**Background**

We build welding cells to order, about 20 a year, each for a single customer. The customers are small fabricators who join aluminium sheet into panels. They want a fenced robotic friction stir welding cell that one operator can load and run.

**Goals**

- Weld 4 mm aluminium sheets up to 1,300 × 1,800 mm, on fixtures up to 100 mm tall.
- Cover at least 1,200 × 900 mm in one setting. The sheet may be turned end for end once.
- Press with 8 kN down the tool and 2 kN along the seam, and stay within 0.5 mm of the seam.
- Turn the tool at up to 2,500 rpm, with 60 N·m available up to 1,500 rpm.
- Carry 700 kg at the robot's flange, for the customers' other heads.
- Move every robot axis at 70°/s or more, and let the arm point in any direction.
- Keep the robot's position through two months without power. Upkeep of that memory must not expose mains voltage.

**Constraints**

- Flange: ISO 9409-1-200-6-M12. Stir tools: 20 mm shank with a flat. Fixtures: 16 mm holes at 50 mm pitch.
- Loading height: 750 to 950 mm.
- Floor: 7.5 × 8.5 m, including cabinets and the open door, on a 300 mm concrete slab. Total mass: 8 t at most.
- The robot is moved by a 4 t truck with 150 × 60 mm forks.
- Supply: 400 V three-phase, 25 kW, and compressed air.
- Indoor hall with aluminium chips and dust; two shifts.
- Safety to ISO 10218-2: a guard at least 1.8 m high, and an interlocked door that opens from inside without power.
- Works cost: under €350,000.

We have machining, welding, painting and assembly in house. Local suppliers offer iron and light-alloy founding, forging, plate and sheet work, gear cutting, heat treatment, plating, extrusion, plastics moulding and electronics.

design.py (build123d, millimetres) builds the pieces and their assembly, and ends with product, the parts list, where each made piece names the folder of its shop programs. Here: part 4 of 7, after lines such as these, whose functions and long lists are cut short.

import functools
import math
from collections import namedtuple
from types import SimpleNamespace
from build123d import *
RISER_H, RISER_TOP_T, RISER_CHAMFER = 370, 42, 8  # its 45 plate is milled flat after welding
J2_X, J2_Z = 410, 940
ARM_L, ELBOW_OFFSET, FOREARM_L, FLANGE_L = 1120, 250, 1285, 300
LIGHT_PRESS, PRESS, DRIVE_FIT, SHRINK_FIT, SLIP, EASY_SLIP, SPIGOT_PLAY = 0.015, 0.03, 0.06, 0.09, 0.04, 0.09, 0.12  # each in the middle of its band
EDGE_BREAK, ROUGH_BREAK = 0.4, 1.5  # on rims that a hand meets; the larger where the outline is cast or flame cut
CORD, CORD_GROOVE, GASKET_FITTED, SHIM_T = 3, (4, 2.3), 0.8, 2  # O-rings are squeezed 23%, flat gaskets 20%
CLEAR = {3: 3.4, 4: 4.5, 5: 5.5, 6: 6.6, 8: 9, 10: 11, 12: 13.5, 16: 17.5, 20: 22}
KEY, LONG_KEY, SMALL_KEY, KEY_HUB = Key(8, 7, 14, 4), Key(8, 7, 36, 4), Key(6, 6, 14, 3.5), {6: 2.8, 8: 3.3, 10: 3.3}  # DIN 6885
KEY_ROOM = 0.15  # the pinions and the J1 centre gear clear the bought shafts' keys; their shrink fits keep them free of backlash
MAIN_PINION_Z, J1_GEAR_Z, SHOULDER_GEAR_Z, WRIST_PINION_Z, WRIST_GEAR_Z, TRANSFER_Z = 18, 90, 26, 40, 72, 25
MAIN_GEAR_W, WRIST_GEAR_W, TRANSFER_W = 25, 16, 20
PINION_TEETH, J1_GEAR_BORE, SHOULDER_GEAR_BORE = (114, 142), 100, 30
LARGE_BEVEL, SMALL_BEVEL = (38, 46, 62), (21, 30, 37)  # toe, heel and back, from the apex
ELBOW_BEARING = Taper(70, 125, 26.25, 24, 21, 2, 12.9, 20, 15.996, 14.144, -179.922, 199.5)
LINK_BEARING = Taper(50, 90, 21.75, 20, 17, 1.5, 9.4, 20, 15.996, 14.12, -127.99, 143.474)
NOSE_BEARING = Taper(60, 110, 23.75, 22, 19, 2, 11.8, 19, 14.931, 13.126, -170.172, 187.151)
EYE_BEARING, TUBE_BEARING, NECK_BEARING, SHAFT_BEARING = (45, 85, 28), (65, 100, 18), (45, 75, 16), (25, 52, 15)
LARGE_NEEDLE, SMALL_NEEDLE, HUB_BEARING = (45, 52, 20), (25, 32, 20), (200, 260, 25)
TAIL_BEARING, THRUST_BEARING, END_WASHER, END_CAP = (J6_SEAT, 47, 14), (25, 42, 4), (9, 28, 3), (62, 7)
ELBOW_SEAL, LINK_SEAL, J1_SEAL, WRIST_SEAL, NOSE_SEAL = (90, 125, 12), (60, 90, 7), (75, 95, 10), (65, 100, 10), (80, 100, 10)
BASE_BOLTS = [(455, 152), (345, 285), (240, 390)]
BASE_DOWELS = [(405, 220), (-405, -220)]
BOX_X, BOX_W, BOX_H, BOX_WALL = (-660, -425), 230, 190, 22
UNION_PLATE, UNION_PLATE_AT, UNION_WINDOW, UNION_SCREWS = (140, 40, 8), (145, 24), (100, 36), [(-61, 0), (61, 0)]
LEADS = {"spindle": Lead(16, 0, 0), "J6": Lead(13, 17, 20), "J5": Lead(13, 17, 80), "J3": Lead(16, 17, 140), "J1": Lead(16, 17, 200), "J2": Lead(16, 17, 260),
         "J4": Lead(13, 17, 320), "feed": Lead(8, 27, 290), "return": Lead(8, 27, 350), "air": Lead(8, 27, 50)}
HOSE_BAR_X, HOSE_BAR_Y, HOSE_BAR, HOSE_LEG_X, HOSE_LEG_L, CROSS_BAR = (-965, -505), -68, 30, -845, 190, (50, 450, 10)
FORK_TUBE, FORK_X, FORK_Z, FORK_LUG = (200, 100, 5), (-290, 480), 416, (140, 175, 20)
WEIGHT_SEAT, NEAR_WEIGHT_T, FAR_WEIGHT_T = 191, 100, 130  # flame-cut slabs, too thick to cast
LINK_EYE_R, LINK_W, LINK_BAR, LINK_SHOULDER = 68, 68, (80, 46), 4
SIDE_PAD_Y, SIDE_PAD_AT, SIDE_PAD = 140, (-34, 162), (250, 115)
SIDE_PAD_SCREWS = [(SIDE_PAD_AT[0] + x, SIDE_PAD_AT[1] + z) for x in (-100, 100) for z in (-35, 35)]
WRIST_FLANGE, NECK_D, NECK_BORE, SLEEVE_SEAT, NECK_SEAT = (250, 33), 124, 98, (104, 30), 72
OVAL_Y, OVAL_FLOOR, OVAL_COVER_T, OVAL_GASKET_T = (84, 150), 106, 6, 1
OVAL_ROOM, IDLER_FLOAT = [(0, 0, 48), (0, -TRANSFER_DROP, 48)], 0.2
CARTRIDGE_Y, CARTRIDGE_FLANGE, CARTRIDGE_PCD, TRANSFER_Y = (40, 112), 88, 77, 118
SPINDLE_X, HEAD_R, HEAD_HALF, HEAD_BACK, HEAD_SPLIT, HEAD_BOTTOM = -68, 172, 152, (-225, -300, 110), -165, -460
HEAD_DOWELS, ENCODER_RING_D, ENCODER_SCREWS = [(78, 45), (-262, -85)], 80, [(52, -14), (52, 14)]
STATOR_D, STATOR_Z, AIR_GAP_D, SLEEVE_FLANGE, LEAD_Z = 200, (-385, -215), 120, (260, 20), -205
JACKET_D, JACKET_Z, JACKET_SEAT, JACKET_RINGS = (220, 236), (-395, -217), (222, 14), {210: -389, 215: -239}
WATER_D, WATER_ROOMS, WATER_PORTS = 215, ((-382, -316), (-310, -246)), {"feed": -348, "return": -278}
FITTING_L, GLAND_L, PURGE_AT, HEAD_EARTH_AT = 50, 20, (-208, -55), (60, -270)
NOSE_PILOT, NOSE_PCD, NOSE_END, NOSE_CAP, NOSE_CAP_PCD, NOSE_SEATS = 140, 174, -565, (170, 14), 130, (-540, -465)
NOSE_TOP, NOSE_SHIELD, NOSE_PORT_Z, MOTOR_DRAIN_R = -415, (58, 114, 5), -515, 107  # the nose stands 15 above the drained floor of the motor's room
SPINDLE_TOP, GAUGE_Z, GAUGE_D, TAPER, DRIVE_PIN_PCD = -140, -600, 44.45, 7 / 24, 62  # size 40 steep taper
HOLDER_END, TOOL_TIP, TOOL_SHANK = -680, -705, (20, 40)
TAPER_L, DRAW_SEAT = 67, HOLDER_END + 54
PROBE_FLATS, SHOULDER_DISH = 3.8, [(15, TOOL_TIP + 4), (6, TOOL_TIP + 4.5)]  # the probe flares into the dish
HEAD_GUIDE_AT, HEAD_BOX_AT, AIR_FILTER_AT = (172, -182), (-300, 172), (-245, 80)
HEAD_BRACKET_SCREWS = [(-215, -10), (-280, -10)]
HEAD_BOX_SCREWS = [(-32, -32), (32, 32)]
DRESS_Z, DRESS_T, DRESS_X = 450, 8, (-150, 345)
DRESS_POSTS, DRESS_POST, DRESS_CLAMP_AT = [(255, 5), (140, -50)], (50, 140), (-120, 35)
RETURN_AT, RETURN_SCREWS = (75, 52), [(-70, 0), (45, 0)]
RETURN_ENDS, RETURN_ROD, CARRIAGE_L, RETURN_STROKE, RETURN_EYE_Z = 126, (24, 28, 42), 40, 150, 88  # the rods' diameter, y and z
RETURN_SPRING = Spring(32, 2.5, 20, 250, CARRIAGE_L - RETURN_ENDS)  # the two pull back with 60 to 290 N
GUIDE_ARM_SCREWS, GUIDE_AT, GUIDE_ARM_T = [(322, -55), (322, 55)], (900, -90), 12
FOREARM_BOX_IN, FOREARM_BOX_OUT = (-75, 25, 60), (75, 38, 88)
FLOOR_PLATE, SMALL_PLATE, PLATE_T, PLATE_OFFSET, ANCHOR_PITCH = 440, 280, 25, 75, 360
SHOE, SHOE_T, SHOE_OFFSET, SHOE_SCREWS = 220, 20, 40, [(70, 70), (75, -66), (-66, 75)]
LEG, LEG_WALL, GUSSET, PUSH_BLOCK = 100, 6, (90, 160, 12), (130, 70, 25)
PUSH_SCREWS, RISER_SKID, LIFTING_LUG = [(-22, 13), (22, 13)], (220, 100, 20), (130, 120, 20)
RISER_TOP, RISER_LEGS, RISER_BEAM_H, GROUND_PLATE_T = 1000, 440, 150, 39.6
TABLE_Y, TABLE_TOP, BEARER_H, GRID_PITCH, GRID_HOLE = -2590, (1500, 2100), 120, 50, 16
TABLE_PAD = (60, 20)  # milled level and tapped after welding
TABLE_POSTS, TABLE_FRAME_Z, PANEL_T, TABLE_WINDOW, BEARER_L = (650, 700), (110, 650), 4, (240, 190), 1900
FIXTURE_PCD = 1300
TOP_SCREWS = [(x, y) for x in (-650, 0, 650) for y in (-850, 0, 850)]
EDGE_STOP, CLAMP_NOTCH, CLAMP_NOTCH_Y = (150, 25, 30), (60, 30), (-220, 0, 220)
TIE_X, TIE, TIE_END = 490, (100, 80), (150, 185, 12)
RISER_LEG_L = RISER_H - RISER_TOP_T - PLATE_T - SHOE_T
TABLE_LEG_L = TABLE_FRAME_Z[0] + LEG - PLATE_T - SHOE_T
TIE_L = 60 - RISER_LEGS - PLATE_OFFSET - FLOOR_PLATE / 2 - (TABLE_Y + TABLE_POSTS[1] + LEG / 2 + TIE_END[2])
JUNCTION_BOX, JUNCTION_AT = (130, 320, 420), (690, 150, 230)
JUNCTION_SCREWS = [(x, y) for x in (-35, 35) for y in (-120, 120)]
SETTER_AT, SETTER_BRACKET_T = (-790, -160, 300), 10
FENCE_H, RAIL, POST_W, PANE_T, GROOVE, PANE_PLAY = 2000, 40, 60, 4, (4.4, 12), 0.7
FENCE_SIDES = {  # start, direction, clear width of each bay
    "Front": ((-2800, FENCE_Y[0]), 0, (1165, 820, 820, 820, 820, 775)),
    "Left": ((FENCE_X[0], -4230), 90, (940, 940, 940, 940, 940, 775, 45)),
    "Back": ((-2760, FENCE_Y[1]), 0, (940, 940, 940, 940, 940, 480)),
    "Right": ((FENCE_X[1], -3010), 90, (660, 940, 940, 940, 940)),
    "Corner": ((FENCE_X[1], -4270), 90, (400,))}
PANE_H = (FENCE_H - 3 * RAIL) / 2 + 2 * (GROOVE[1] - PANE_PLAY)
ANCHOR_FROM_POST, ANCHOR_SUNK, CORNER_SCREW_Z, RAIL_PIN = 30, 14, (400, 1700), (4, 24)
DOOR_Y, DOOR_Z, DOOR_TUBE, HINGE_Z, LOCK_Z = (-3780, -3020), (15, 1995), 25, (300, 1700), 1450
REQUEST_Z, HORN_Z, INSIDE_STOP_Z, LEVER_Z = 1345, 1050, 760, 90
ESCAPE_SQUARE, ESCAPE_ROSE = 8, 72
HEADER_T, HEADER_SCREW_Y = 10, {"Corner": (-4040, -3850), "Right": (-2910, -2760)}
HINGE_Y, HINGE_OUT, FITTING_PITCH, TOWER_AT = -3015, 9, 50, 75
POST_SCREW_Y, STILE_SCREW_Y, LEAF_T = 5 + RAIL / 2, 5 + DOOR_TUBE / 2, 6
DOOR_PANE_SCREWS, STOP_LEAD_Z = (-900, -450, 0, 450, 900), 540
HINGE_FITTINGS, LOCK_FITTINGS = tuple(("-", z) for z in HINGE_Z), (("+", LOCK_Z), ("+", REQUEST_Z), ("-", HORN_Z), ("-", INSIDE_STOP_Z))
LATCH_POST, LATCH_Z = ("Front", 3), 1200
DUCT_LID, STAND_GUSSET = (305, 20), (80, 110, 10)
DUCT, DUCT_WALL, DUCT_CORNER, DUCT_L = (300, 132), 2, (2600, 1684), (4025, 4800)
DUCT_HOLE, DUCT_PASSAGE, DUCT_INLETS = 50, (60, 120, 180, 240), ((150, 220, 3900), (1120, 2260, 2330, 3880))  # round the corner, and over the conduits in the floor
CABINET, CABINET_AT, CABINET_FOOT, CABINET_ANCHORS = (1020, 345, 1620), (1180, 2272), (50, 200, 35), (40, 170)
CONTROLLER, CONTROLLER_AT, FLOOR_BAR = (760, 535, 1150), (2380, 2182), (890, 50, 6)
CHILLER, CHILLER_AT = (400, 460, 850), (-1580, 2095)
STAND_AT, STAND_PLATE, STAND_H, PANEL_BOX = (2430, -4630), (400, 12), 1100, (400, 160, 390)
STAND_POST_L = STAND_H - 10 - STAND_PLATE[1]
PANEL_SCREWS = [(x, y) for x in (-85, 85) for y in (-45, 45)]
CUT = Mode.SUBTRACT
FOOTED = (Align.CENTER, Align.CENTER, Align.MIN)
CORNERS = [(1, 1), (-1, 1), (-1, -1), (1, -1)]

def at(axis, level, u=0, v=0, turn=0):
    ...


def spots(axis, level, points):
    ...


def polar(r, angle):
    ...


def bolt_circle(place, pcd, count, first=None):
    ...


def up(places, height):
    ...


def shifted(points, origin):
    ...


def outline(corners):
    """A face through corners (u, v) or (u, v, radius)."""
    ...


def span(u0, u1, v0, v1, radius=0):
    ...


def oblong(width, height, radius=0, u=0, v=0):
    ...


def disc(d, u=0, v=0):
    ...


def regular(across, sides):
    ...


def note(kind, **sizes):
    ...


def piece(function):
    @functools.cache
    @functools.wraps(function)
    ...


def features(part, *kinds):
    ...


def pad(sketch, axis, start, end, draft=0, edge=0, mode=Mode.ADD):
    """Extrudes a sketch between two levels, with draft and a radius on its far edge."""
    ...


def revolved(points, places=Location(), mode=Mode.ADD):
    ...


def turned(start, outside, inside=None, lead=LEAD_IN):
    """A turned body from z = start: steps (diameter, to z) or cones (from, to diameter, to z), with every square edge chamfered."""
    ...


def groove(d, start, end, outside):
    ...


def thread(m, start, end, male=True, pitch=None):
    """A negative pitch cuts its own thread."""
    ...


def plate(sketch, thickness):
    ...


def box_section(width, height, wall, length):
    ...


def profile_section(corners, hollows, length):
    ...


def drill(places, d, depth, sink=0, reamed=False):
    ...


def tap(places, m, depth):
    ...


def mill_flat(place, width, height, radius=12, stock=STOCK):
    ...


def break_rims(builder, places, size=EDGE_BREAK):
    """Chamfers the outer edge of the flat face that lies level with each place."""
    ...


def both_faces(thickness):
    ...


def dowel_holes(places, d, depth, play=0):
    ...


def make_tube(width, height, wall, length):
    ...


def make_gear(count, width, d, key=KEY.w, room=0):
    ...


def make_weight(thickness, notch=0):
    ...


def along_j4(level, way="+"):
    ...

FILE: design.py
@piece
def make_stator_sleeve():
    """Water enters the lower room, runs round both ways, crosses the rib on the far side and comes back in the upper room."""
    top = HEAD_SPLIT - 0.4
    with BuildPart() as sleeve:
        turned(JACKET_Z[0], [(WATER_D - EASY_SLIP, WATER_ROOMS[0][1]), (JACKET_D[0] - EASY_SLIP, JACKET_Z[1] - JACKET_SEAT[1] + 1), (JACKET_SEAT[0] + SHRINK_FIT, JACKET_Z[1]),
                             (228, HEAD_SPLIT - SLEEVE_FLANGE[1]), (SLEEVE_FLANGE[0] + SHRINK_FIT, top)], [(190, STATOR_Z[0]), (STATOR_D, top)])
        groove(WATER_D, *WATER_ROOMS[1], JACKET_D[0])
        for land, z in zip((WATER_D, JACKET_D[0]), JACKET_RINGS.values()):
            groove(land - 2 * CORD_GROOVE[1], z - CORD_GROOVE[0] / 2, z + CORD_GROOVE[0] / 2, land)
        drill([at("+Y", JACKET_D[0] / 2, 0, (WATER_ROOMS[0][1] + WATER_ROOMS[1][0]) / 2)], 12, (JACKET_D[0] - WATER_D) / 2)
        drill([at("-X", -115, 0, LEAD_Z)], 18, 20)
    return sleeve.part


def water_ports():
    return [at("-Y", -JACKET_D[1] / 2, 0, z) for z in WATER_PORTS.values()]


@piece
def make_cooling_jacket():
    """The lower O-ring seals in a smaller bore, so it passes the ports untouched and is squeezed by a cone."""
    step, seat = WATER_ROOMS[0][0], JACKET_Z[1] - JACKET_SEAT[1]
    with BuildPart() as jacket:
        turned(JACKET_Z[0], [(JACKET_D[1], JACKET_Z[1])],
               [(WATER_D, step), (WATER_D, JACKET_D[0], step + 8), (JACKET_D[0], seat - 3), (JACKET_D[0], JACKET_SEAT[0], seat), (JACKET_SEAT[0], JACKET_Z[1])])
        tap(water_ports(), 14, 12)
    return jacket.part


@piece
def make_spindle_stator():
    with BuildPart() as stator:
        turned(STATOR_Z[0], [(STATOR_D + SHRINK_FIT, STATOR_Z[1])], [(AIR_GAP_D + 1, STATOR_Z[1])])
    return stator.part


@piece
def make_spindle_rotor():
    with BuildPart() as rotor:
        turned(STATOR_Z[0] + 10, [(AIR_GAP_D, STATOR_Z[1] - 10)], [(55, STATOR_Z[1] - 10)])
    return rotor.part


@piece
def make_encoder_ring():
    with BuildPart() as ring:
        turned(HEAD_SPLIT - 15, [(ENCODER_RING_D, HEAD_SPLIT - 3)], [(50, HEAD_SPLIT - 3)])
    return ring.part


@piece
def make_encoder_head():
    with BuildPart() as head:
        pad(span(ENCODER_RING_D / 2 + 0.5, ENCODER_RING_D / 2 + 21, -20, 20, 2), "Z", HEAD_SPLIT - 16, HEAD_SPLIT)
        drill(spots("+Z", HEAD_SPLIT, ENCODER_SCREWS), CLEAR[4], 17)
    return head.part


@piece
def make_spindle_nose():
    seat = NOSE_BEARING[1] - PRESS
    with BuildPart() as nose:
        turned(NOSE_END, [(150, HEAD_BOTTOM - 20), (200, HEAD_BOTTOM), (NOSE_PILOT - EASY_SLIP, NOSE_TOP)],
               [(seat, NOSE_SEATS[0]), (100, NOSE_SEATS[1]), (seat, NOSE_SEATS[1] + 22), (NOSE_BEARING[1] + 1, NOSE_TOP - NOSE_SHIELD[2]), (NOSE_SHIELD[1], NOSE_TOP)])
        drill(bolt_circle(at("+Z", HEAD_BOTTOM), NOSE_PCD, 8), CLEAR[12], 21)
        tap(bolt_circle(at("-Z", NOSE_END), NOSE_CAP_PCD, 6), 8, 15)
        tap(nose_ports(), 10, 29)
    return nose.part


def nose_ports():
    return [Rot(0, 0, angle) * at("+X", 75, 0, NOSE_PORT_Z) for angle in (180, 270)]


@piece
def make_nose_shield():
    inside, outside, thickness = NOSE_SHIELD
    with BuildPart() as shield:
        turned(NOSE_TOP - thickness, [(outside + DRIVE_FIT, NOSE_TOP), (outside + 12, NOSE_TOP + thickness)], [(inside, NOSE_TOP + thickness)])
    return shield.part


@piece
def make_nose_cap():
    with BuildPart() as cap:
        turned(NOSE_END - NOSE_CAP[1], [(NOSE_CAP[0], NOSE_END)], [(NOSE_SEAL[0] + 2, NOSE_END - NOSE_SEAL[2] - 1), (NOSE_SEAL[1], NOSE_END)])
        drill(bolt_circle(at("+Z", NOSE_END), NOSE_CAP_PCD, 6), CLEAR[8], NOSE_CAP[1] + 1)
    return cap.part


@piece
def make_spindle_shaft():
    shoulder, nut, floor = NOSE_SEATS[0] - NOSE_BEARING[2], NOSE_SEATS[1] + NOSE_BEARING[2], GAUGE_Z + TAPER_L + 3
    with BuildPart() as shaft:
        turned(GAUGE_Z, [(NOSE_SEAL[0], shoulder), (NOSE_BEARING[0] + 0.02, nut - 6), (60, nut + 16), (57, STATOR_Z[0] + 10), (55 + DRIVE_FIT, HEAD_SPLIT - 15),
                         (50 + DRIVE_FIT, HEAD_SPLIT), (NECK_BEARING[0] + 0.02, SPINDLE_TOP)], [(GAUGE_D, GAUGE_D - TAPER_L * TAPER, GAUGE_Z + TAPER_L), (22, floor), (0, SPINDLE_TOP)])
        tap([at("-Z", floor)], 10, 18)
        groove(57, nut - 8, nut - 3, 60)
        thread(60, nut - 3, nut + 16)
        drill(bolt_circle(at("-Z", GAUGE_Z), DRIVE_PIN_PCD, 2), 8, 14, reamed=True)
    return shaft.part


@piece
def make_tool_holder():
    """Its draw screw is reached through the tool's bore, so it is changed with the head on the robot."""
    top = GAUGE_Z + 65
    with BuildPart() as holder:
        turned(HOLDER_END, [(40, 50, HOLDER_END + 10), (50, GAUGE_Z - 22), (78, GAUGE_Z - 2), (GAUGE_D, GAUGE_Z), (GAUGE_D, GAUGE_D - 65 * TAPER, top)],
               [(TOOL_SHANK[0], HOLDER_END + TOOL_SHANK[1]), (17, DRAW_SEAT), (CLEAR[10], top)])
        drill(bolt_circle(at("+Z", GAUGE_Z - 2), DRIVE_PIN_PCD, 2), 8.3, 21)
        tap([at("+X", 25, 0, HOLDER_END + 22)], 10, 19)
    return holder.part


@piece
def make_stir_tool():
    """The probe's flats stir, and the dished shoulder keeps the metal in. A wear part of hot-work steel, which keeps its hardness at the weld's 500 C."""
    with BuildPart() as tool:
        turned(TOOL_TIP, [(4, 5, TOOL_TIP + 4), (16, TOOL_TIP + 12), (16, TOOL_SHANK[0] - SLIP, TOOL_TIP + 20), (TOOL_SHANK[0] - SLIP, HOLDER_END + TOOL_SHANK[1])], lead=0.4)
        revolved([(5, TOOL_TIP + 4), *SHOULDER_DISH], mode=CUT)
        mill_flat(at("+X", 8, 0, HOLDER_END + 22), 40, 12, 3, 2)
        for turn in (0, 180):
            mill_flat(Rot(0, 0, turn) * at("+X", PROBE_FLATS / 2, 0, TOOL_TIP), 12, 7, 3, 1)
    return tool.part


@piece
def make_head_bracket():
    with BuildPart() as bracket:
        plate(outline([(-197, -30, 8), (-197, 130, 8), (-242, 130), (-242, 230, 8), (-360, 230, 8), (-360, 110, 8), (-300, -30, 8)]), 10)
        drill(spots("+Z", 10, HEAD_BRACKET_SCREWS + shifted(HEAD_BOX_SCREWS, HEAD_BOX_AT)), CLEAR[8], 11)
        tap([at("+Z", 10, *AIR_FILTER_AT)], 8, 14)
    return bracket.part


def gland(place, d, wall):
    """A cable gland that comes with an enclosure."""
    revolved([(0, 0), (d + 10, 0), (d + 10, GLAND_L - 4), (d + 4, GLAND_L), (0, GLAND_L)], place)
    drill(up([place], GLAND_L), d + 1, GLAND_L + wall)


HEAD_GLANDS = {"supply": (at("-Y", -50, -25, -280), 16), "motor": (at("-X", -50, -25, -143), 12), "encoder": (at("-X", -50, -25, -115), 5),
               "earth": (at("-Y", -50, -34, -205), 5), "sensor": (at("+X", 50, 10, -40), 6)}


@piece
def make_head_box():
    with BuildPart() as box:
        pad(oblong(100, 100, 8), "Z", -390, 0)
        pad(oblong(90, 90, 5), "Z", -384, -25, mode=CUT)
        pad(oblong(76, 340, 6, 0, -200), "Y", 50, 54)
        for place, d in HEAD_GLANDS.values():
            gland(place, d, 6)
        tap(spots("+Z", 0, HEAD_BOX_SCREWS), 8, 18)
    return box.part


def stud(m, length):
    pad(disc(m), "Z", -length, 0)
    thread(m, -length, 0)


@piece
def make_air_filter():
    with BuildPart() as unit:
        pad(regular(76, 8), "Z", 0, 150)
        pad(oblong(84, 84, 10), "Z", 150, 166)
        stud(8, 10)
    return unit.part


# Dress pack

def holder_height(d):
    return d / 2 + 15


@piece
def make_conduit_holder(d, m, stud_length):
    height = holder_height(d)
    with BuildPart() as holder:
        revolved([(0.72 * d, -24), (0.92 * d, -24), (d, -18), (d, -6), (0.92 * d, -6), (0.92 * d, 6), (d, 6), (d, 18), (0.92 * d, 24), (0.72 * d, 24), (0.6 * d, 8), (0.6 * d, -8)], at("+X", 0, 0, height))
        pad(oblong(44, 48, 6), "Z", 0, 28)
        stud(m, stud_length)
    return holder.part


@piece
def make_dress_bracket():
    """One bend: the leg lies on the forearm's right pad, the shelf over its top."""
    leg, low, edge, t = -SIDE_PAD_Y, SIDE_PAD_AT[1] - 52, 100, DRESS_T
    with BuildPart() as bracket:
        pad(outline([(leg, low), (leg, DRESS_Z - t, 2 * t), (edge, DRESS_Z - t), (edge, DRESS_Z), (leg - t, DRESS_Z, 3 * t), (leg - t, low)]), "X", *DRESS_X)
        note("angle", leg=leg, low=low, edge=edge, radius=2 * t)
        break_rims(bracket, [at("-X", DRESS_X[0]), at("+X", DRESS_X[1]), at("+Y", edge), at("-Z", low)])
        drill(spots("-Y", leg - t, SIDE_PAD_SCREWS), CLEAR[12], t + 1)
        drill(spots("+Z", DRESS_Z, DRESS_POSTS), CLEAR[12], t + 1)
        tap([at("+Z", DRESS_Z, *DRESS_CLAMP_AT)], 8, t + 3)
        tap(spots("+Z", DRESS_Z, GUIDE_ARM_SCREWS + shifted(RETURN_SCREWS, RETURN_AT)), 8, t + 3)
    return bracket.part


@piece
def make_dress_post():
    with BuildPart() as post:
        pad(disc(DRESS_POST[0]), "Z", 0, DRESS_POST[1])
        note("sawn", section={"type": "round", "d": DRESS_POST[0]}, start=0, end=DRESS_POST[1])
        tap([at("-Z", 0), at("+Z", DRESS_POST[1])], 12, 26)
    return post.part


@piece
def make_guide_arm():
    x, y = GUIDE_AT
    with BuildPart() as arm:
        plate(outline([(300, -75, 8), (440, -75, 40), (520, y - 25, 40), (x + 28, y - 25, 12), (x + 28, y + 25, 12), (530, y + 25, 40), (450, -25, 40), (345, -25, 20), (345, 75, 8), (300, 75, 8)]), GUIDE_ARM_T)
        break_rims(arm, both_faces(GUIDE_ARM_T))
        drill(spots("+Z", GUIDE_ARM_T, GUIDE_ARM_SCREWS), CLEAR[8], GUIDE_ARM_T + 1)
        tap([at("+Z", GUIDE_ARM_T, x, y)], 12, GUIDE_ARM_T + 4)
    return arm.part


@piece
def make_return_unit():
    d, y, z = RETURN_ROD
    with BuildPart() as unit:
        pad(oblong(2 * RETURN_ENDS + 48, 90, 4), "Z", 0, 10)
        for side in (-1, 1):
            pad(oblong(24, 90, 4, side * (RETURN_ENDS + 12)), "Z", 10, 62)
            pad(disc(d, side * y, z), "X", -RETURN_ENDS, RETURN_ENDS)
        pad(disc(12, 0, 54), "X", RETURN_SPRING.seat + RETURN_STROKE, RETURN_ENDS)
        drill(spots("+Z", 10, RETURN_SCREWS), CLEAR[8], 11)
    return unit.part


@piece
def make_return_carriage():
    """Its eye grips the three hoses."""
    d, y, z = RETURN_ROD
    with BuildPart() as carriage:
        pad(span(-45, 45, 22, 66, 4) + disc(50, 0, RETURN_EYE_Z) - disc(22, 0, RETURN_EYE_Z), "X", -RETURN_ENDS, RETURN_SPRING.seat)
        for side in (-1, 1):
            pad(disc(d + EASY_SLIP, side * y, z), "X", -RETURN_ENDS, RETURN_SPRING.seat, mode=CUT)
    return carriage.part


@piece
def make_forearm_box():
    with BuildPart() as box:
        pad(oblong(150, 160, 8), "Z", 0, 130, edge=5)
        pad(oblong(142, 152, 5), "Z", 8, 124, mode=CUT)
        for wall, (x, y, z) in (("-X", FOREARM_BOX_IN), ("+X", FOREARM_BOX_OUT)):
            gland(at(wall, x, y, z), LEADS["spindle"].d, 5)
        stud(12, 20)
    return box.part


# Feet: about the leg, with +x and +y outward. The floor plates are grouted level, and the push screws line the frames up.

@piece
def make_floor_plate():
    with BuildPart() as base:
        plate(oblong(FLOOR_PLATE, FLOOR_PLATE, 25, PLATE_OFFSET, PLATE_OFFSET), PLATE_T)
        break_rims(base, [at("+Z", PLATE_T)])
        drill(anchor_places(), CLEAR[20], PLATE_T + 1)
        tap(shoe_screws(PLATE_T), 16, PLATE_T + 5)
    return base.part


def anchor_places():
    return spots("+Z", PLATE_T, [(PLATE_OFFSET + sx * ANCHOR_PITCH / 2, PLATE_OFFSET + sy * ANCHOR_PITCH / 2) for sx, sy in CORNERS if sx + sy >= 0])


def shoe_screws(level):
    return spots("+Z", level, shifted(SHOE_SCREWS, (SHOE_OFFSET, SHOE_OFFSET)))


@piece
def make_small_plate():
    with BuildPart() as base:
        plate(oblong(SMALL_PLATE, SMALL_PLATE, 25, SHOE_OFFSET, SHOE_OFFSET), PLATE_T)
        tap(shoe_screws(PLATE_T), 16, PLATE_T + 5)
    return base.part


@piece
def make_shoe():
    with BuildPart() as shoe:
        plate(oblong(SHOE, SHOE, 10, SHOE_OFFSET, SHOE_OFFSET), SHOE_T)
        drill(shoe_screws(SHOE_T), 19, SHOE_T + 1)
        drill([at("+Z", SHOE_T)], 20, SHOE_T + 1)
    return shoe.part


@piece
def make_rib(width, height, thickness):
    with BuildPart() as gusset:
        plate(outline([(0, 0), (width, 0), (width, height / 4), (15, height), (0, height)]), thickness)
    return gusset.part


@piece
def make_push_block():
    width, height, thickness = PUSH_BLOCK
    with BuildPart() as block:
        plate(outline([(-width / 2, 0), (width / 2, 0), (width / 2, height, 12), (-width / 2, height, 12)]), thickness)
        tap(spots("+Z", thickness, PUSH_SCREWS), 12, thickness + 4)
    return block.part


# Riser and table

@piece
def make_riser_top():
    with BuildPart() as top:
        plate(oblong(RISER_TOP, RISER_TOP, 10), RISER_TOP_T)
        chamfer(top.faces().sort_by(Axis.Z)[-1].edges(), RISER_CHAMFER)
        break_rims(top, [at("-Z", 0)], ROUGH_BREAK)
        tap(spots("+Z", RISER_TOP_T, [(y * sy, x * sx) for x, y in BASE_BOLTS for sx, sy in CORNERS]), 20, RISER_TOP_T + 6)
        dowel_holes(spots("+Z", RISER_TOP_T, [(y, -x) for x, y in BASE_DOWELS]), 20, RISER_TOP_T + 2)
        drill([at("+Z", RISER_TOP_T, -340, -UNION_PLATE_AT[0])], 20, RISER_TOP_T + 1)  # it drains the base under its unions
    return top.part


@piece
def make_junction_bracket():
    with BuildPart() as bracket:
        plate(span(RISER_LEGS + LEG / 2 - JUNCTION_AT[0], 60, -170, 170), 10)
        break_rims(bracket, both_faces(10))
        drill(spots("+Z", 10, JUNCTION_SCREWS), CLEAR[8], 11)
    return bracket.part


@piece
def make_setter_bracket():
    edge = -RISER_LEGS - LEG / 2
    with BuildPart() as bracket:
        plate(outline([(edge, -120), (edge, 200), (-880, 200, 20), (-880, -310, 8), (-680, -310, 8), (-680, -120, 10)]), SETTER_BRACKET_T)
        break_rims(bracket, both_faces(SETTER_BRACKET_T))
        drill([at("+Z", SETTER_BRACKET_T, -760, -10)], 50, SETTER_BRACKET_T + 1)
        tap([at("+Z", SETTER_BRACKET_T, *SETTER_AT[:2])], 10, SETTER_BRACKET_T + 4)
    return bracket.part


@piece
def make_tool_setter():
    """The tool comes to it leaning, so its anvil is a ball, which the probe touches squarely at any lean."""
    with BuildPart() as setter:
        turned(0, [(110, 50), (80, 85), (124, 135), (60, 140)], lead=3)
        with Locations((0, 0, 146)):
            Sphere(14)
        stud(10, 10)
    return setter.part


def grid_holes():
    counts = [int(size / 2 / GRID_PITCH) - 1 for size in TABLE_TOP]
    points = [(GRID_PITCH * i, GRID_PITCH * k) for i in range(-counts[0], counts[0] + 1) for k in range(-counts[1], counts[1] + 1) if (abs(i), abs(k)) != tuple(counts)]
    return [point for point in points if point not in TOP_SCREWS] + [polar(FIXTURE_PCD / 2, angle) for angle in range(0, 360, 30) if angle % 90]


def edge_stops():
    half_x, half_y, z = TABLE_TOP[0] / 2, TABLE_TOP[1] / 2, 22
    return ([at(way + "X", side * half_x, y, z) for way, side in (("+", 1), ("-", -1)) for y in (-875, 875)]
            + [at(way + "Y", side * half_y, x, z) for way, side in (("+", 1), ("-", -1)) for x in (-575, 575)])


@piece
def make_table_top():
    width, depth = CLAMP_NOTCH
    blank = (oblong(*TABLE_TOP, 70) - [oblong(2 * depth, width, 12, side * TABLE_TOP[0] / 2, y) for side in (-1, 1) for y in CLAMP_NOTCH_Y]).face()
    with BuildPart() as top:
        plate(blank, GROUND_PLATE_T)
        break_rims(top, both_faces(GROUND_PLATE_T), ROUGH_BREAK)
        note("drill", places=spots("+Z", GROUND_PLATE_T, grid_holes()), d=GRID_HOLE, depth=42, sink=GRID_HOLE + 2 * EDGE_BREAK, reamed=False)
        drill(spots("+Z", GROUND_PLATE_T, TOP_SCREWS), CLEAR[12], 42, sink=27)
        tap(edge_stops(), 10, 20)
        with Locations(*grid_holes()):
            Cylinder(GRID_HOLE / 2, GROUND_PLATE_T, align=FOOTED, mode=CUT)
    return top.part


@piece
def make_edge_stop():
    length, thickness, height = EDGE_STOP
    with BuildPart() as stop:
        plate(oblong(length, height + 10, 5), thickness)
        drill([at("+Z", thickness)], CLEAR[10], thickness + 1)
    return stop.part


@piece
def make_table_pad():
    width, height = TABLE_PAD
    with BuildPart() as seat:
        plate(oblong(width, width, 5), height + 5)
        mill_flat(at("+Z", height), width + 16, width + 16, stock=5)
        tap([at("+Z", height)], 12, height + 4)
    return seat.part


@piece
def make_riser_skid():
    with BuildPart() as skid:
        plate(oblong(*RISER_SKID[:2], 5), RISER_SKID[2])
    return skid.part


@piece
def make_lifting_lug():
    reach, height, thickness = LIFTING_LUG
    with BuildPart() as lug:
        plate(outline([(0, -height / 2), (reach, -height / 2, 30), (reach, height / 2, 30), (0, height / 2)]) - disc(40, reach - 50), thickness)
    return lug.part


@piece
def make_tie_rail():
    """The table's lowest beam toward the robot."""
    length = 2 * TABLE_POSTS[0] - LEG
    with BuildPart() as beam:
        box_section(LEG, LEG, 10, length)
        tap([at("+X", LEG / 2, 0, length / 2 + side * TIE_X + step) for side in (-1, 1) for step in (-45, 45)], 10, 14)
    return beam.part


@piece
def make_tie_end():
    width, height, thickness = TIE_END
    with BuildPart() as end:
        plate(span(-width / 2, width / 2, 10, 10 + height, 8), thickness)
        drill(spots("+Z", thickness, [(x, TABLE_FRAME_Z[0] + LEG / 2) for x in (-45, 45)]), 12, thickness + 1)
    return end.part


@piece
def make_table_panel(half, window):
    sketch = oblong(half - LEG, TABLE_FRAME_Z[1] - TABLE_FRAME_Z[0] - 2 * LEG)
    with BuildPart() as panel:
        plate(sketch - oblong(*TABLE_WINDOW, 15) if window else sketch, PANEL_T)
    return panel.part


# Fence: the profiles lie along z, their grooves toward x

def fence_profile(width, grooves, length):
    half, slot, depth = width / 2, GROOVE[0] / 2, GROOVE[1]
    right = [(half, -RAIL / 2), (half, -slot), (half - depth, -slot), (half - depth, slot), (half, slot), (half, RAIL / 2)]
    left = [(-x, -y) for x, y in right] if grooves == 2 else [(-half, RAIL / 2), (-half, -RAIL / 2)]
    hollows = [[(sx * x, sy * y) for x, y in ((8, 13), (half - 2.5, 13), (half - 2.5, 17), (8, 17))] for sx, sy in CORNERS]
    profile_section(right + left, hollows, length)


def post_stations(bays):
    """Where each post's middle lies along a side."""
    stations = [RAIL / 2]
    for k, bay in enumerate(bays):
        stations.append(stations[-1] + bay + (POST_W if k else RAIL) / 2 + (POST_W if k < len(bays) - 1 else RAIL) / 2)
    return stations


def anchor_stations(side):
    """One beside each post in each bay, and a second at the post that carries the door."""
    bays = FENCE_SIDES[side][2]
    starts = [station + (POST_W if k else RAIL) / 2 for k, station in enumerate(post_stations(bays))]
    inset = ANCHOR_FROM_POST * (3 if side == "Corner" else 1)  # clear of the signal tower's thread
    stations = [start + step for start, bay in zip(starts, bays) if bay > 2 * inset for step in (inset, bay - inset)]
    return stations + [RAIL + 3 * ANCHOR_FROM_POST] * (side == "Right")


@piece
def make_fence_rail(side):
    stations = post_stations(FENCE_SIDES[side][2])
    with BuildPart() as rail:
        fence_profile(RAIL, 1, stations[-1] + RAIL / 2)
        drill([at("-X", -RAIL / 2, 0, z) for z in stations], CLEAR[12], RAIL + 1, sink=27)
        anchors = [at("+X", RAIL / 2, 0, z) for z in anchor_stations(side)]
        drill(anchors, 25, ANCHOR_SUNK)
        drill(up(anchors, -ANCHOR_SUNK), 15, RAIL - ANCHOR_SUNK + 1, sink=22.5)
        if side in HEADER_SCREW_Y:
            tap([at("-X", -RAIL / 2, 0, y - FENCE_SIDES[side][0][1]) for y in HEADER_SCREW_Y[side]], 8, 18)
        if side == "Corner":
            tap([at("-X", -RAIL / 2, 0, TOWER_AT)], 12, 18)
    return rail.part


@piece
def make_post(width, fittings=(), leads=()):
    length = FENCE_H - 2 * RAIL
    with BuildPart() as post:
        fence_profile(width, 2 if width == POST_W else 1, length)
        tap([at("-Z", 0), at("+Z", length)], 12, 34)
        if fittings:
            tap([at(face + "Y", RAIL / 2 * int(face + "1"), 0, z - RAIL + step * FITTING_PITCH / 2) for face, z in fittings for step in (-1, 1)], 6, 17)
        elif width == RAIL:
            drill([at("+Y", RAIL / 2, 0, z - RAIL) for z in CORNER_SCREW_Z], CLEAR[8], RAIL + 1)
            tap([at("-X", -RAIL / 2, 0, z - RAIL) for z in CORNER_SCREW_Z], 8, 20)
        for z in leads:
            drill([at(face + "Y", RAIL / 2 * int(face + "1"), 0, z - RAIL) for face in "+-"], 8, RAIL / 2 + 1, sink=12)
    return post.part


@piece
def make_mid_rail(bay):
    """A pin in each end runs down the post's groove."""
    with BuildPart() as rail:
        fence_profile(RAIL, 2, bay)
        drill([at("-Z", 0), at("+Z", bay)], RAIL_PIN[0], 16, reamed=True)
    return rail.part


@piece
def make_pane(bay):
    with BuildPart() as pane:
        plate(oblong(bay + 2 * (GROOVE[1] - PANE_PLAY), PANE_H), PANE_T)
    return pane.part


def header_screws():
    return [at("+Z", HEADER_T, 0, y) for pair in HEADER_SCREW_Y.values() for y in pair]


@piece
def make_door_header():
    """It lies on the top rails, and ties the post that carries the door to the fence's corner."""
    with BuildPart() as header:
        plate(span(-RAIL / 2, RAIL / 2, HEADER_SCREW_Y["Corner"][0] - 25, HEADER_SCREW_Y["Right"][1] + 25, 5), HEADER_T)
        break_rims(header, both_faces(HEADER_T))
        drill(header_screws(), CLEAR[8], HEADER_T + 1, sink=18)
    return header.part


@piece
def make_door_stile(levels, escape=0):
    length = DOOR_Z[1] - DOOR_Z[0]
    with BuildPart() as stile:
        pad(oblong(DOOR_TUBE, DOOR_TUBE, 2), "Z", 0, length)
        note("sawn", section={"type": "rect", "w": DOOR_TUBE, "h": DOOR_TUBE, "r": 2}, start=0, end=length)
        tap([at("-X", -DOOR_TUBE / 2, 0, length / 2 + z) for z in DOOR_PANE_SCREWS], 6, 11)
        tap([at("+X", DOOR_TUBE / 2, 0, z - DOOR_Z[0] + step * FITTING_PITCH / 2) for z in levels for step in (-1, 1)], 6, 13)
        if escape:
            drill([at("-X", -DOOR_TUBE / 2, 0, escape - DOOR_Z[0])], 12, DOOR_TUBE + 1)
            tap([at("-X", -DOOR_TUBE / 2, 0, escape - DOOR_Z[0] + step * FITTING_PITCH / 2) for step in (-1, 1)], 6, 13)
    return stile.part


def door_pane_screws():
    return spots("+Z", PANE_T, [(z, side * (DOOR_Y[1] - DOOR_Y[0] - DOOR_TUBE) / 2) for z in DOOR_PANE_SCREWS for side in (-1, 1)])


@piece
def make_door_pane():
    """Colourless; its holes, and its notch round the escape release, leave it room to grow"""
    width = DOOR_Y[1] - DOOR_Y[0]
    notch = oblong(ESCAPE_ROSE + 8, 2 * DOOR_TUBE + 6, 5, sum(DOOR_Z) / 2 - LOCK_Z - LEVER_Z, width / 2)
    with BuildPart() as pane:
        plate((oblong(DOOR_Z[1] - DOOR_Z[0], width) - notch).face(), PANE_T)
        drill(door_pane_screws(), 8.5, PANE_T + 1)
    return pane.part


def fitting_screws(y, level):
    return spots("+X", level, [(y, -FITTING_PITCH / 2), (y, FITTING_PITCH / 2)])


@piece
def make_hinge_leaf(fixed):
    """x = 0 is the fence's outer face, y = 0 the middle of the gap."""
    with BuildPart() as leaf:
        if fixed:
            pad(span(0, LEAF_T, 10, 42), "Z", -40, 40)
            for start, end in ((-40, -20), (20, 40)):
                pad(disc(16, HINGE_OUT) + span(1, LEAF_T, 0, 12), "Z", start, end)
            for side in (-1, 1):
                pad(outline([(LEAF_T, 0), (19, LEAF_T - HINGE_OUT), (32, LEAF_T - HINGE_OUT), (LEAF_T, 42)]), "Z", side * 33, side * 40)
            pad(disc(8, HINGE_OUT), "Z", -20, 20)
        else:
            pad(span(0, LEAF_T, -30, -10), "Z", -40, 40)
            pad(disc(16, HINGE_OUT) + span(1, LEAF_T, -12, 0) - disc(8.2, HINGE_OUT), "Z", -19.9, 19.9)
        drill(fitting_screws(POST_SCREW_Y if fixed else -STILE_SCREW_Y, LEAF_T), CLEAR[6], LEAF_T + 1)
    return leaf.part


@piece
def make_guard_lock():
    with BuildPart() as lock:
        pad(span(-48, -3, -44, 200, 4), "X", 0, LEAF_T)
        pad(span(-48, -3, 45, 200, 4), "X", LEAF_T, 48, edge=3)
        drill(fitting_screws(-POST_SCREW_Y, LEAF_T), CLEAR[6], LEAF_T + 1)
    return lock.part


@piece
def make_fence_latch():
    with BuildPart() as latch:
        pad(span(-45, 25, -90, 150, 4), "X", 0, LEAF_T)
        pad(span(-45, 25, 45, 150, 4), "X", LEAF_T, 40, edge=3)
        pad(span(-150, -40, 80, 135, 14) - span(-138, -52, 92, 123, 6), "X", 22, 34)
        drill(fitting_screws(0, LEAF_T), CLEAR[6], LEAF_T + 1)
    return latch.part


def door_lever(face, way, z, length):
    pad(disc(22, STILE_SCREW_Y, z), "X", face, face + way * 56)
    pad(disc(18, face + way * 44, z), "Y", STILE_SCREW_Y, STILE_SCREW_Y + length)
    add(Pos(face + way * 44, STILE_SCREW_Y + length, z) * Solid.make_sphere(16))


@piece
def make_door_handle():
    with BuildPart() as handle:
        pad(span(0, 34, -110, 130, 4), "X", 0, LEAF_T)
        pad(span(-35, 30, -14, 14, 3), "X", LEAF_T, LEAF_T + 10)
        for z, length in ((LEVER_Z, 130), (-75, 70)):
            door_lever(LEAF_T, 1, z, length)
        pad(Pos(STILE_SCREW_Y, LEVER_Z) * regular(ESCAPE_SQUARE + 0.2, 4), "X", 0, 25, mode=CUT)
        drill(fitting_screws(STILE_SCREW_Y, LEAF_T), CLEAR[6], LEAF_T + 1)
    return handle.part


def escape_screws():
    return [at("-X", -DOOR_TUBE - LEAF_T, STILE_SCREW_Y, LEVER_Z + step * FITTING_PITCH / 2) for step in (-1, 1)]

@piece
def make_escape_release():
    """Its square goes through the stile into the handle module, and draws the bolt from inside even while the door is locked or without power"""
    with BuildPart() as release:
        pad(oblong(DOOR_TUBE - 1, ESCAPE_ROSE, 4, STILE_SCREW_Y, LEVER_Z), "X", -DOOR_TUBE, -DOOR_TUBE - LEAF_T)
        door_lever(-DOOR_TUBE - LEAF_T, -1, LEVER_Z, 130)
        pad(Pos(STILE_SCREW_Y, LEVER_Z) * regular(ESCAPE_SQUARE, 4), "X", -DOOR_TUBE, 20)
        drill(escape_screws(), CLEAR[6], LEAF_T + 1)
    return release.part


def post_box(height, depth):
    """A housing as narrow as the post, with its two screws sunk in it."""
    pad(oblong(45, height, 4), "X", 0, depth, edge=3)
    revolved([(0, 0), (11, 0), (11, depth), (0, depth)], fitting_screws(0, LEAF_T), CUT)
    drill(fitting_screws(0, LEAF_T), CLEAR[6], LEAF_T + 1)


def mushroom(place, d):
    revolved([(0, 0), (20, 0), (20, 8), (d, 8), (d, 15), (d - 8, 18), (0, 18)], place)


@piece
def make_request_box():
    """It is outside the guard, under the lock: entry is asked for, and the cell reset, only from there."""
    depth = 48
    with BuildPart() as box:
        post_box(120, depth)
        mushroom(at("+X", depth), 30)
        for z in (-45, 45):
            pad(disc(22, 0, z), "X", depth, depth + 5)
    return box.part


@piece
def make_horn():
    depth = 45
    with BuildPart() as horn:
        post_box(90, depth)
        for z in (-10, 0, 10):
            pad(oblong(28, 4, 0, 0, z), "X", depth, depth - 3, mode=CUT)
    return horn.part


@piece
def make_inside_stop():
    depth = 70
    with BuildPart() as box:
        pad(span(8, 160, -60, 60, 4), "X", 0, LEAF_T)
        pad(span(60, 160, -100, 100, 8), "X", 0, depth, edge=4)
        pad(span(59, 161, -101, 101) - span(61.5, 158.5, -98.5, 98.5, 7), "X", 48, 50, mode=CUT)  # the seam of its cover
        for way, z in (("+Z", 100), ("-Z", -100)):
            gland(at(way, z, 28, 110), 6, 0)
        mushroom(at("+X", depth, 110), 40)
        drill(fitting_screws(POST_SCREW_Y, LEAF_T), CLEAR[6], LEAF_T + 1)
    return box.part


@piece
def make_signal_tower():
    with BuildPart() as tower:
        turned(0, [(38, 20), (22, 270), (50, 320), (46, 323), (50, 365), (46, 368), (50, 410), (46, 413), (50, 455)])
        stud(12, 14)
    return tower.part


# Ducts, cabinets and operator stand

@piece
def make_channel(width, height, length, inlets=(), passage=()):
    with BuildPart() as channel:
        pad(span(-width / 2, width / 2, 0, height) - span(DUCT_WALL - width / 2, width / 2 - DUCT_WALL, DUCT_WALL, height), "Z", 0, length)
        note("sawn", section={"type": "channel", "w": width, "h": height, "wall": DUCT_WALL}, start=0, end=length)
        if inlets:
            drill([at("-Y", 0, x, z) for z in inlets for x in (-70, 0, 70)] + [at("-X", -width / 2, y, z) for z in passage for y in (35, 95)], DUCT_HOLE, DUCT_WALL + 1)
    return channel.part


@piece
def make_duct_end():
    with BuildPart() as end:
        plate(span(-DUCT[0] / 2, DUCT[0] / 2, 0, DUCT[1]), DUCT_WALL)
    return end.part


def enclosure(width, depth, low, high, wall=2):
    pad(oblong(width, depth, 6), "Z", low, high)
    pad(oblong(width - 2 * wall, depth - 2 * wall, 4), "Z", low + wall, high - wall, mode=CUT)


@piece
def make_junction_box():
    width, depth, height = JUNCTION_BOX
    with BuildPart() as box:
        enclosure(width - 14, depth, 0, height)
        pad(oblong(depth - 8, height - 8, 8, 0, height / 2), "X", width / 2 - 8, width / 2 + 7, edge=4)
        for point in JUNCTION_SCREWS:
            pad(disc(20, *point), "Z", 1, 24)
        tap(spots("-Z", 0, JUNCTION_SCREWS), 8, 18)
        gland(at("+Y", depth / 2, 0, 60), 5, 3)
    return box.part


def cabinet_anchors():
    return [at("+Z", CABINET_FOOT[2], side * (CABINET[0] - CABINET_FOOT[0]) / 2, -CABINET[1] / 2 - out) for side in (-1, 1) for out in CABINET_ANCHORS]


@piece
def make_process_cabinet():
    """Its two plinth rails run through under it, and are anchored to the floor behind it."""
    (width, depth, height), (rail, reach, tall) = CABINET, CABINET_FOOT
    with BuildPart() as cabinet:
        enclosure(width, depth, 0, height)
        for side in (-1, 1):
            pad(oblong(width / 2 - 12, height - 130, 6, side * width / 4, height / 2 + 50), "Y", depth / 2 - 1, depth / 2 + 3)
            pad(oblong(rail, depth + reach, 0, side * (width - rail) / 2, -reach / 2), "Z", 0, tall)
        drill(cabinet_anchors(), CLEAR[20], tall + 1)
        pad(oblong(30, 160, 8, 40, 950), "Y", depth / 2, depth / 2 + 25)
        drill([at("-Y", -depth / 2, 0, 70)], 60, 4)
    return cabinet.part


def controller_anchors():
    return [at("+Z", FLOOR_BAR[2], side * (FLOOR_BAR[0] - FLOOR_BAR[1]) / 2, -CONTROLLER[1] / 2) for side in (-1, 1)]


@piece
def make_controller():
    width, depth, height = CONTROLLER
    side = [(-depth / 2, 70), (depth / 2, 70), (depth / 2, height - 190), (depth / 2 - 110, height), (-depth / 2, height)]
    with BuildPart() as cabinet:
        pad(outline([(*corner, 8) for corner in side]), "X", -width / 2, width / 2)
        pad(outline([(y - math.copysign(3, y), z + (3 if z < 100 else -3)) for y, z in side]), "X", 3 - width / 2, width / 2 - 3, mode=CUT)
        pad(oblong(360, 200, 10), "Z", 72, 230)  # transformer
        pad(oblong(460, 320, 5, 0, 620), "Y", 2 - depth / 2, 22 - depth / 2)  # amplifier
        for z in (420, 620):
            pad(oblong(130, 80, 8, -40, z) - oblong(106, 56, 4, -40, z), "X", width / 2 - 1, width / 2 + 6)
        for low, high in ((80, 580), (586, height - 20)):  # the two screwed panels of its back
            pad(span(10 - width / 2, width / 2 - 10, low, high, 4), "Y", 1 - depth / 2, -depth / 2 - 2)
            revolved([(0, 0), (12, 0), (9, 3), (0, 3)], spots("-Y", -depth / 2 - 2, [(sx * (width / 2 - 28), z) for sx in (-1, 1) for z in (low + 80, (low + high) / 2, high - 80)]))
        for z in (665, 735):
            pad(disc(16, -135, z), "Y", -depth / 2, -depth / 2 - 6)
        for low, high, end in ((140, 380, 270), (960, 1080, 320)):  # louvres
            for z in range(low, high, 30):
                pad(span(60 - width / 2, end, z - 7, z + 7), "Y", 1 - depth / 2, -depth / 2 - 12)
        for sx in (-1, 1):
            pad(outline(shifted(side[1:4], (-30, 0)) + shifted(side[3:0:-1], (-34, 0))), "X", sx * (width / 2 - 1.5), sx * width / 2, mode=CUT)  # the door's seam
            pad(outline([(-255, 15), (-180, 15), (-145, 50), (105, 50), (140, 15), (230, 15), (230, 71), (-255, 71)]), "X", sx * (width / 2 - 7), sx * (width / 2 - 3))  # skirt
        pad(oblong(*FLOOR_BAR[:2], 8, 0, -depth / 2), "Z", 0, FLOOR_BAR[2])
        drill(controller_anchors(), CLEAR[20], FLOOR_BAR[2] + 1)
        pad(oblong(width - 20, 4, 0, 0, 12 - depth / 2), "Z", FLOOR_BAR[2], 71)
        for sx, sy in CORNERS:
            pad(disc(74, sy * (depth / 2 - 55), 37), "X", sx * (width / 2 - 50), sx * (width / 2 - 15))
        for sx in (-1, 1):
            pad(disc(56, -20, height + 24) - disc(30, -20, height + 24), "X", sx * (width / 2 - 60) - 7, sx * (width / 2 - 60) + 7)
        drill([at("-Y", -depth / 2, 0, 105)], 40, 5)
    return cabinet.part


@piece
def make_chiller():
    width, depth, height = CHILLER
    with BuildPart() as chiller:
        enclosure(width, depth, 50, height)
        pad(disc(170, -70, 80), "Z", 51, 280, edge=30)  # compressor
        for z in range(180, 720, 90):
            pad(oblong(depth - 70, 24, 0, 0, z), "X", width / 2 - 1, width / 2 + 8)
        for x, z in ((-90, 680), (90, 680), (60, 420)):
            pad(disc(60, x, z), "Y", 1 - depth / 2, -depth / 2 - 20)
        pad(oblong(300, 40, 10, 0, depth / 2 - 40), "Z", height - 1, height + 20)
        for sx, sy in CORNERS:
            pad(disc(50, sx * (width / 2 - 40), sy * (depth / 2 - 40)), "Z", 0, 51)
        drill([at("-Y", -depth / 2, 0, 105)], 30, 4)
    return chiller.part


@piece
def make_stand_plate():
    with BuildPart() as base:
        plate(oblong(STAND_PLATE[0], STAND_PLATE[0], 10), STAND_PLATE[1])
        break_rims(base, both_faces(STAND_PLATE[1]))
        drill(stand_anchors() + [at("+Z", STAND_PLATE[1])], CLEAR[20], STAND_PLATE[1] + 1)
    return base.part


def stand_anchors():
    return spots("+Z", STAND_PLATE[1], [(sx * 168, sy * 168) for sx, sy in CORNERS])


@piece
def make_stand_head():
    with BuildPart() as head:
        plate(oblong(200, 130, 8) - disc(50), 10)
        drill(spots("+Z", 10, PANEL_SCREWS), CLEAR[8], 11)
    return head.part


@piece
def make_operator_panel():
    width, depth, height = PANEL_BOX
    with BuildPart() as panel:
        enclosure(width, depth, 0, height, 5)
        pad(oblong(300, 210, 4, 0, 225), "Y", -depth / 2, 3 - depth / 2, mode=CUT)
        for point in PANEL_SCREWS:
            pad(disc(20, *point), "Z", 1, 24)
        tap(spots("-Z", 0, PANEL_SCREWS), 8, 18)
        drill([at("-Z", 0)], 50, 6)
        tap([at("-X", -width / 2, 0, 200)], 22, 6)
    return panel.part


@piece
def make_stop_button():
    with BuildPart() as button:
        turned(-45, [(19, -14), (22, 0), (30, 12), (20, 20), (40, 34)], lead=1.5)
        thread(22, -14, 0)
    return button.part


# Pieces that share a form

@piece
def make_spacer(inside, outside, length):
    """Ground to the length that is measured at assembly."""
    with BuildPart() as spacer:
        pad(disc(outside) - disc(inside), "Z", 0, length)
        note("sawn", section={"type": "tube", "d": outside, "wall": (outside - inside) / 2}, start=0, end=length)
    return spacer.part


def make_elbow_shim():
    return make_spacer(ELBOW_BEARING.bore + 0.2, 82, SHIM_T)


def link_spacer_length():
    return 2 * (LINK_SHOULDER + LINK_BEARING.width - LINK_BEARING.cone)


@piece
def make_link_spacer():
    """Its collar centres it in the link until the pin comes."""
    length = link_spacer_length()
    with BuildPart() as spacer:
        turned(0, [(59, 3), (79, length - 3), (59, length)], [(LINK_BEARING.bore + 0.2, length)], lead=0.5)
    return spacer.part


def make_pinion_shim():
    return make_spacer(NECK_BEARING[0] + 1, 54, NECK_SEAT - LARGE_BEVEL[2])


def make_thrust_shim():
    return make_spacer(THRUST_BEARING[0] + 1, THRUST_BEARING[1], SHIM_T)


def make_bevel_shim():
    return make_spacer(SHAFT_BEARING[0] + 1, 32, CARTRIDGE_Y[0] - SMALL_BEVEL[2])


def make_gear_spacer():
    return make_spacer(SHAFT_BEARING[0] + 1, 32, TRANSFER_Y - CARTRIDGE_Y[1])


def make_idler_collar():
    return make_spacer(SMALL_NEEDLE[0] + 1, 36, TRANSFER_Y - IDLER_FLOAT - OVAL_FLOOR)


def make_gusset():
    return make_rib(*GUSSET)


def make_riser_leg():
    return make_tube(LEG, LEG, LEG_WALL, RISER_LEG_L)


def make_riser_beam():
    return make_tube(LEG, RISER_BEAM_H, LEG_WALL, 2 * RISER_LEGS - LEG)


def make_table_leg():
    return make_tube(LEG, LEG, LEG_WALL, TABLE_LEG_L)


def make_bearer():
    return make_tube(LEG, BEARER_H, 8, BEARER_L)


def make_table_corner_post():
    return make_tube(LEG, LEG, LEG_WALL, TABLE_FRAME_Z[1] - TABLE_FRAME_Z[0])


def make_table_side_beam():
    return make_tube(LEG, LEG, LEG_WALL, 2 * TABLE_POSTS[1] - LEG)


def make_table_end_beam():
    return make_tube(LEG, LEG, LEG_WALL, 2 * TABLE_POSTS[0] - LEG)


def make_table_middle_post():
    return make_tube(LEG, LEG, LEG_WALL, TABLE_FRAME_Z[1] - TABLE_FRAME_Z[0] - 2 * LEG)


def make_table_side_panel():
    return make_table_panel(TABLE_POSTS[1], False)


def make_table_end_panel():
    return make_table_panel(TABLE_POSTS[0], True)


def make_tie_beam():
    return make_tube(*TIE, 5, TIE_L)


def make_hose_bar():
    return make_tube(HOSE_BAR, HOSE_BAR, 3, HOSE_BAR_X[1] - HOSE_BAR_X[0])


def make_hose_bar_leg():
    return make_tube(HOSE_BAR, HOSE_BAR, 3, HOSE_LEG_L)


def make_hose_bar_stay():
    return make_tube(HOSE_BAR, HOSE_BAR, 3, BOX_X[0] - HOSE_LEG_X - HOSE_BAR / 2)


def make_j1_centre_gear():
    return make_gear(J1_GEAR_Z, MAIN_GEAR_W, J1_GEAR_BORE, KEY.w, KEY_ROOM)


def make_fork_pocket():
    return make_tube(*FORK_TUBE, FORK_X[1] - FORK_X[0])


def make_shoulder_gear():
    return make_gear(SHOULDER_GEAR_Z, MAIN_GEAR_W, SHOULDER_GEAR_BORE)


def make_near_counterweight():
    return make_weight(NEAR_WEIGHT_T, 90)


def make_far_counterweight():
    return make_weight(FAR_WEIGHT_T)


def make_transfer_gear():
    return make_gear(TRANSFER_Z, TRANSFER_W, SHAFT_BEARING[0] - LIGHT_PRESS)


def make_idler_gear():
    return make_gear(TRANSFER_Z, TRANSFER_W, SMALL_NEEDLE[1] - PRESS, 0)


def make_door_rail():
    return make_tube(DOOR_TUBE, DOOR_TUBE, 3, DOOR_Y[1] - DOOR_Y[0] - 2 * DOOR_TUBE)


def make_side_duct():
    return make_channel(*DUCT, DUCT_L[0], DUCT_INLETS[0], DUCT_PASSAGE)


def make_rear_duct():
    return make_channel(*DUCT, DUCT_L[1], DUCT_INLETS[1])


def make_side_duct_lid():
    return make_channel(*DUCT_LID, DUCT_L[0])


def make_rear_duct_lid():
    return make_channel(*DUCT_LID, DUCT_L[1])


def make_stand_post():
    return make_tube(LEG, LEG, 4, STAND_POST_L)


def make_stand_gusset():
    return make_rib(*STAND_GUSSET)


def make_fence_post():
    return make_post(POST_W)


def make_end_post():
    return make_post(RAIL)


def make_hinge_post():
    return make_post(RAIL, HINGE_FITTINGS)


def make_latch_post():
    return make_post(POST_W, (("-", LATCH_Z),))


def make_lock_post():
    return make_post(RAIL, LOCK_FITTINGS, (STOP_LEAD_Z,))


def make_lock_stile():
    return make_door_stile((LOCK_Z,), LOCK_Z + LEVER_Z)


# Assembly

YELLOW, GREY, DARK, LILAC, BLACK = "#e6dc0a paint", "#4a4a4c paint", "#2b2b2d paint", "#bfc1ea paint", "#111113 paint"
IRON, S235, S355, ALLOY, C45, CASE = "ductile iron", "mild steel S235", "structural steel S355", "alloy steel 42CrMo4", "steel C45", "case-hardening steel 16MnCr5"
A356, AL6061, AL6063, NBR = "aluminium A356", "aluminium 6061-T6", "aluminium 6063-T6", "rubber NBR"
UP, DOWN, FORWARD, BACK, LEFT, RIGHT = (0, 0, 1), (0, 0, -1), (0, -1, 0), (0, 1, 0), (1, 0, 0), (-1, 0, 0)
AHEAD, ASTERN = LEFT, RIGHT  # the same ways in the robot's own frame

ROBOT = Pos(0, 0, RISER_H) * Rot(0, 0, -90)
SHOULDER = ROBOT * Pos(J2_X, 0, J2_Z)
ELBOW = SHOULDER * Pos(0, 0, ARM_L)
WRIST = ELBOW * Pos(FOREARM_L, 0, ELBOW_OFFSET)
HEAD = WRIST * Pos(0, 0, -FLANGE_L)
SPINDLE = HEAD * Pos(SPINDLE_X, 0, 0)
SHAFTS = ELBOW * along_j4(0)

PIECES, COPIES, TOLERANCES = {}, [], {}
Item = namedtuple("Item", "name shape")


def seats_of(shape, fits):
    """The bored seats, and the turned lands that fit or are pressed. A land of a round size has its band in fits."""
    seats = [{"at": point(seat.place, -seat.depth / 2), "d": seat.d, "size": "JS7" if seat.d < 300 else "JS8"} for seat in features(shape, "bore") if seat.fit]
    for body in features(shape, "turned"):
        for (d, start), (other, end) in zip(body.profile, body.profile[1:]):
            if d == other and (0.01 < abs(d - round(d)) < 0.095 or d in fits):
                middle = (start + end) / 2
                grooved = any(abs(cut.outside - d) < 1 and cut.start < middle < cut.end for cut in features(shape, "groove"))
                seats.append({"at": [0, 0, round(end - 1 if grooved else middle, 2)], "d": d, "size": fits.get(d, "js6" if end > start else "JS6")})
    return seats
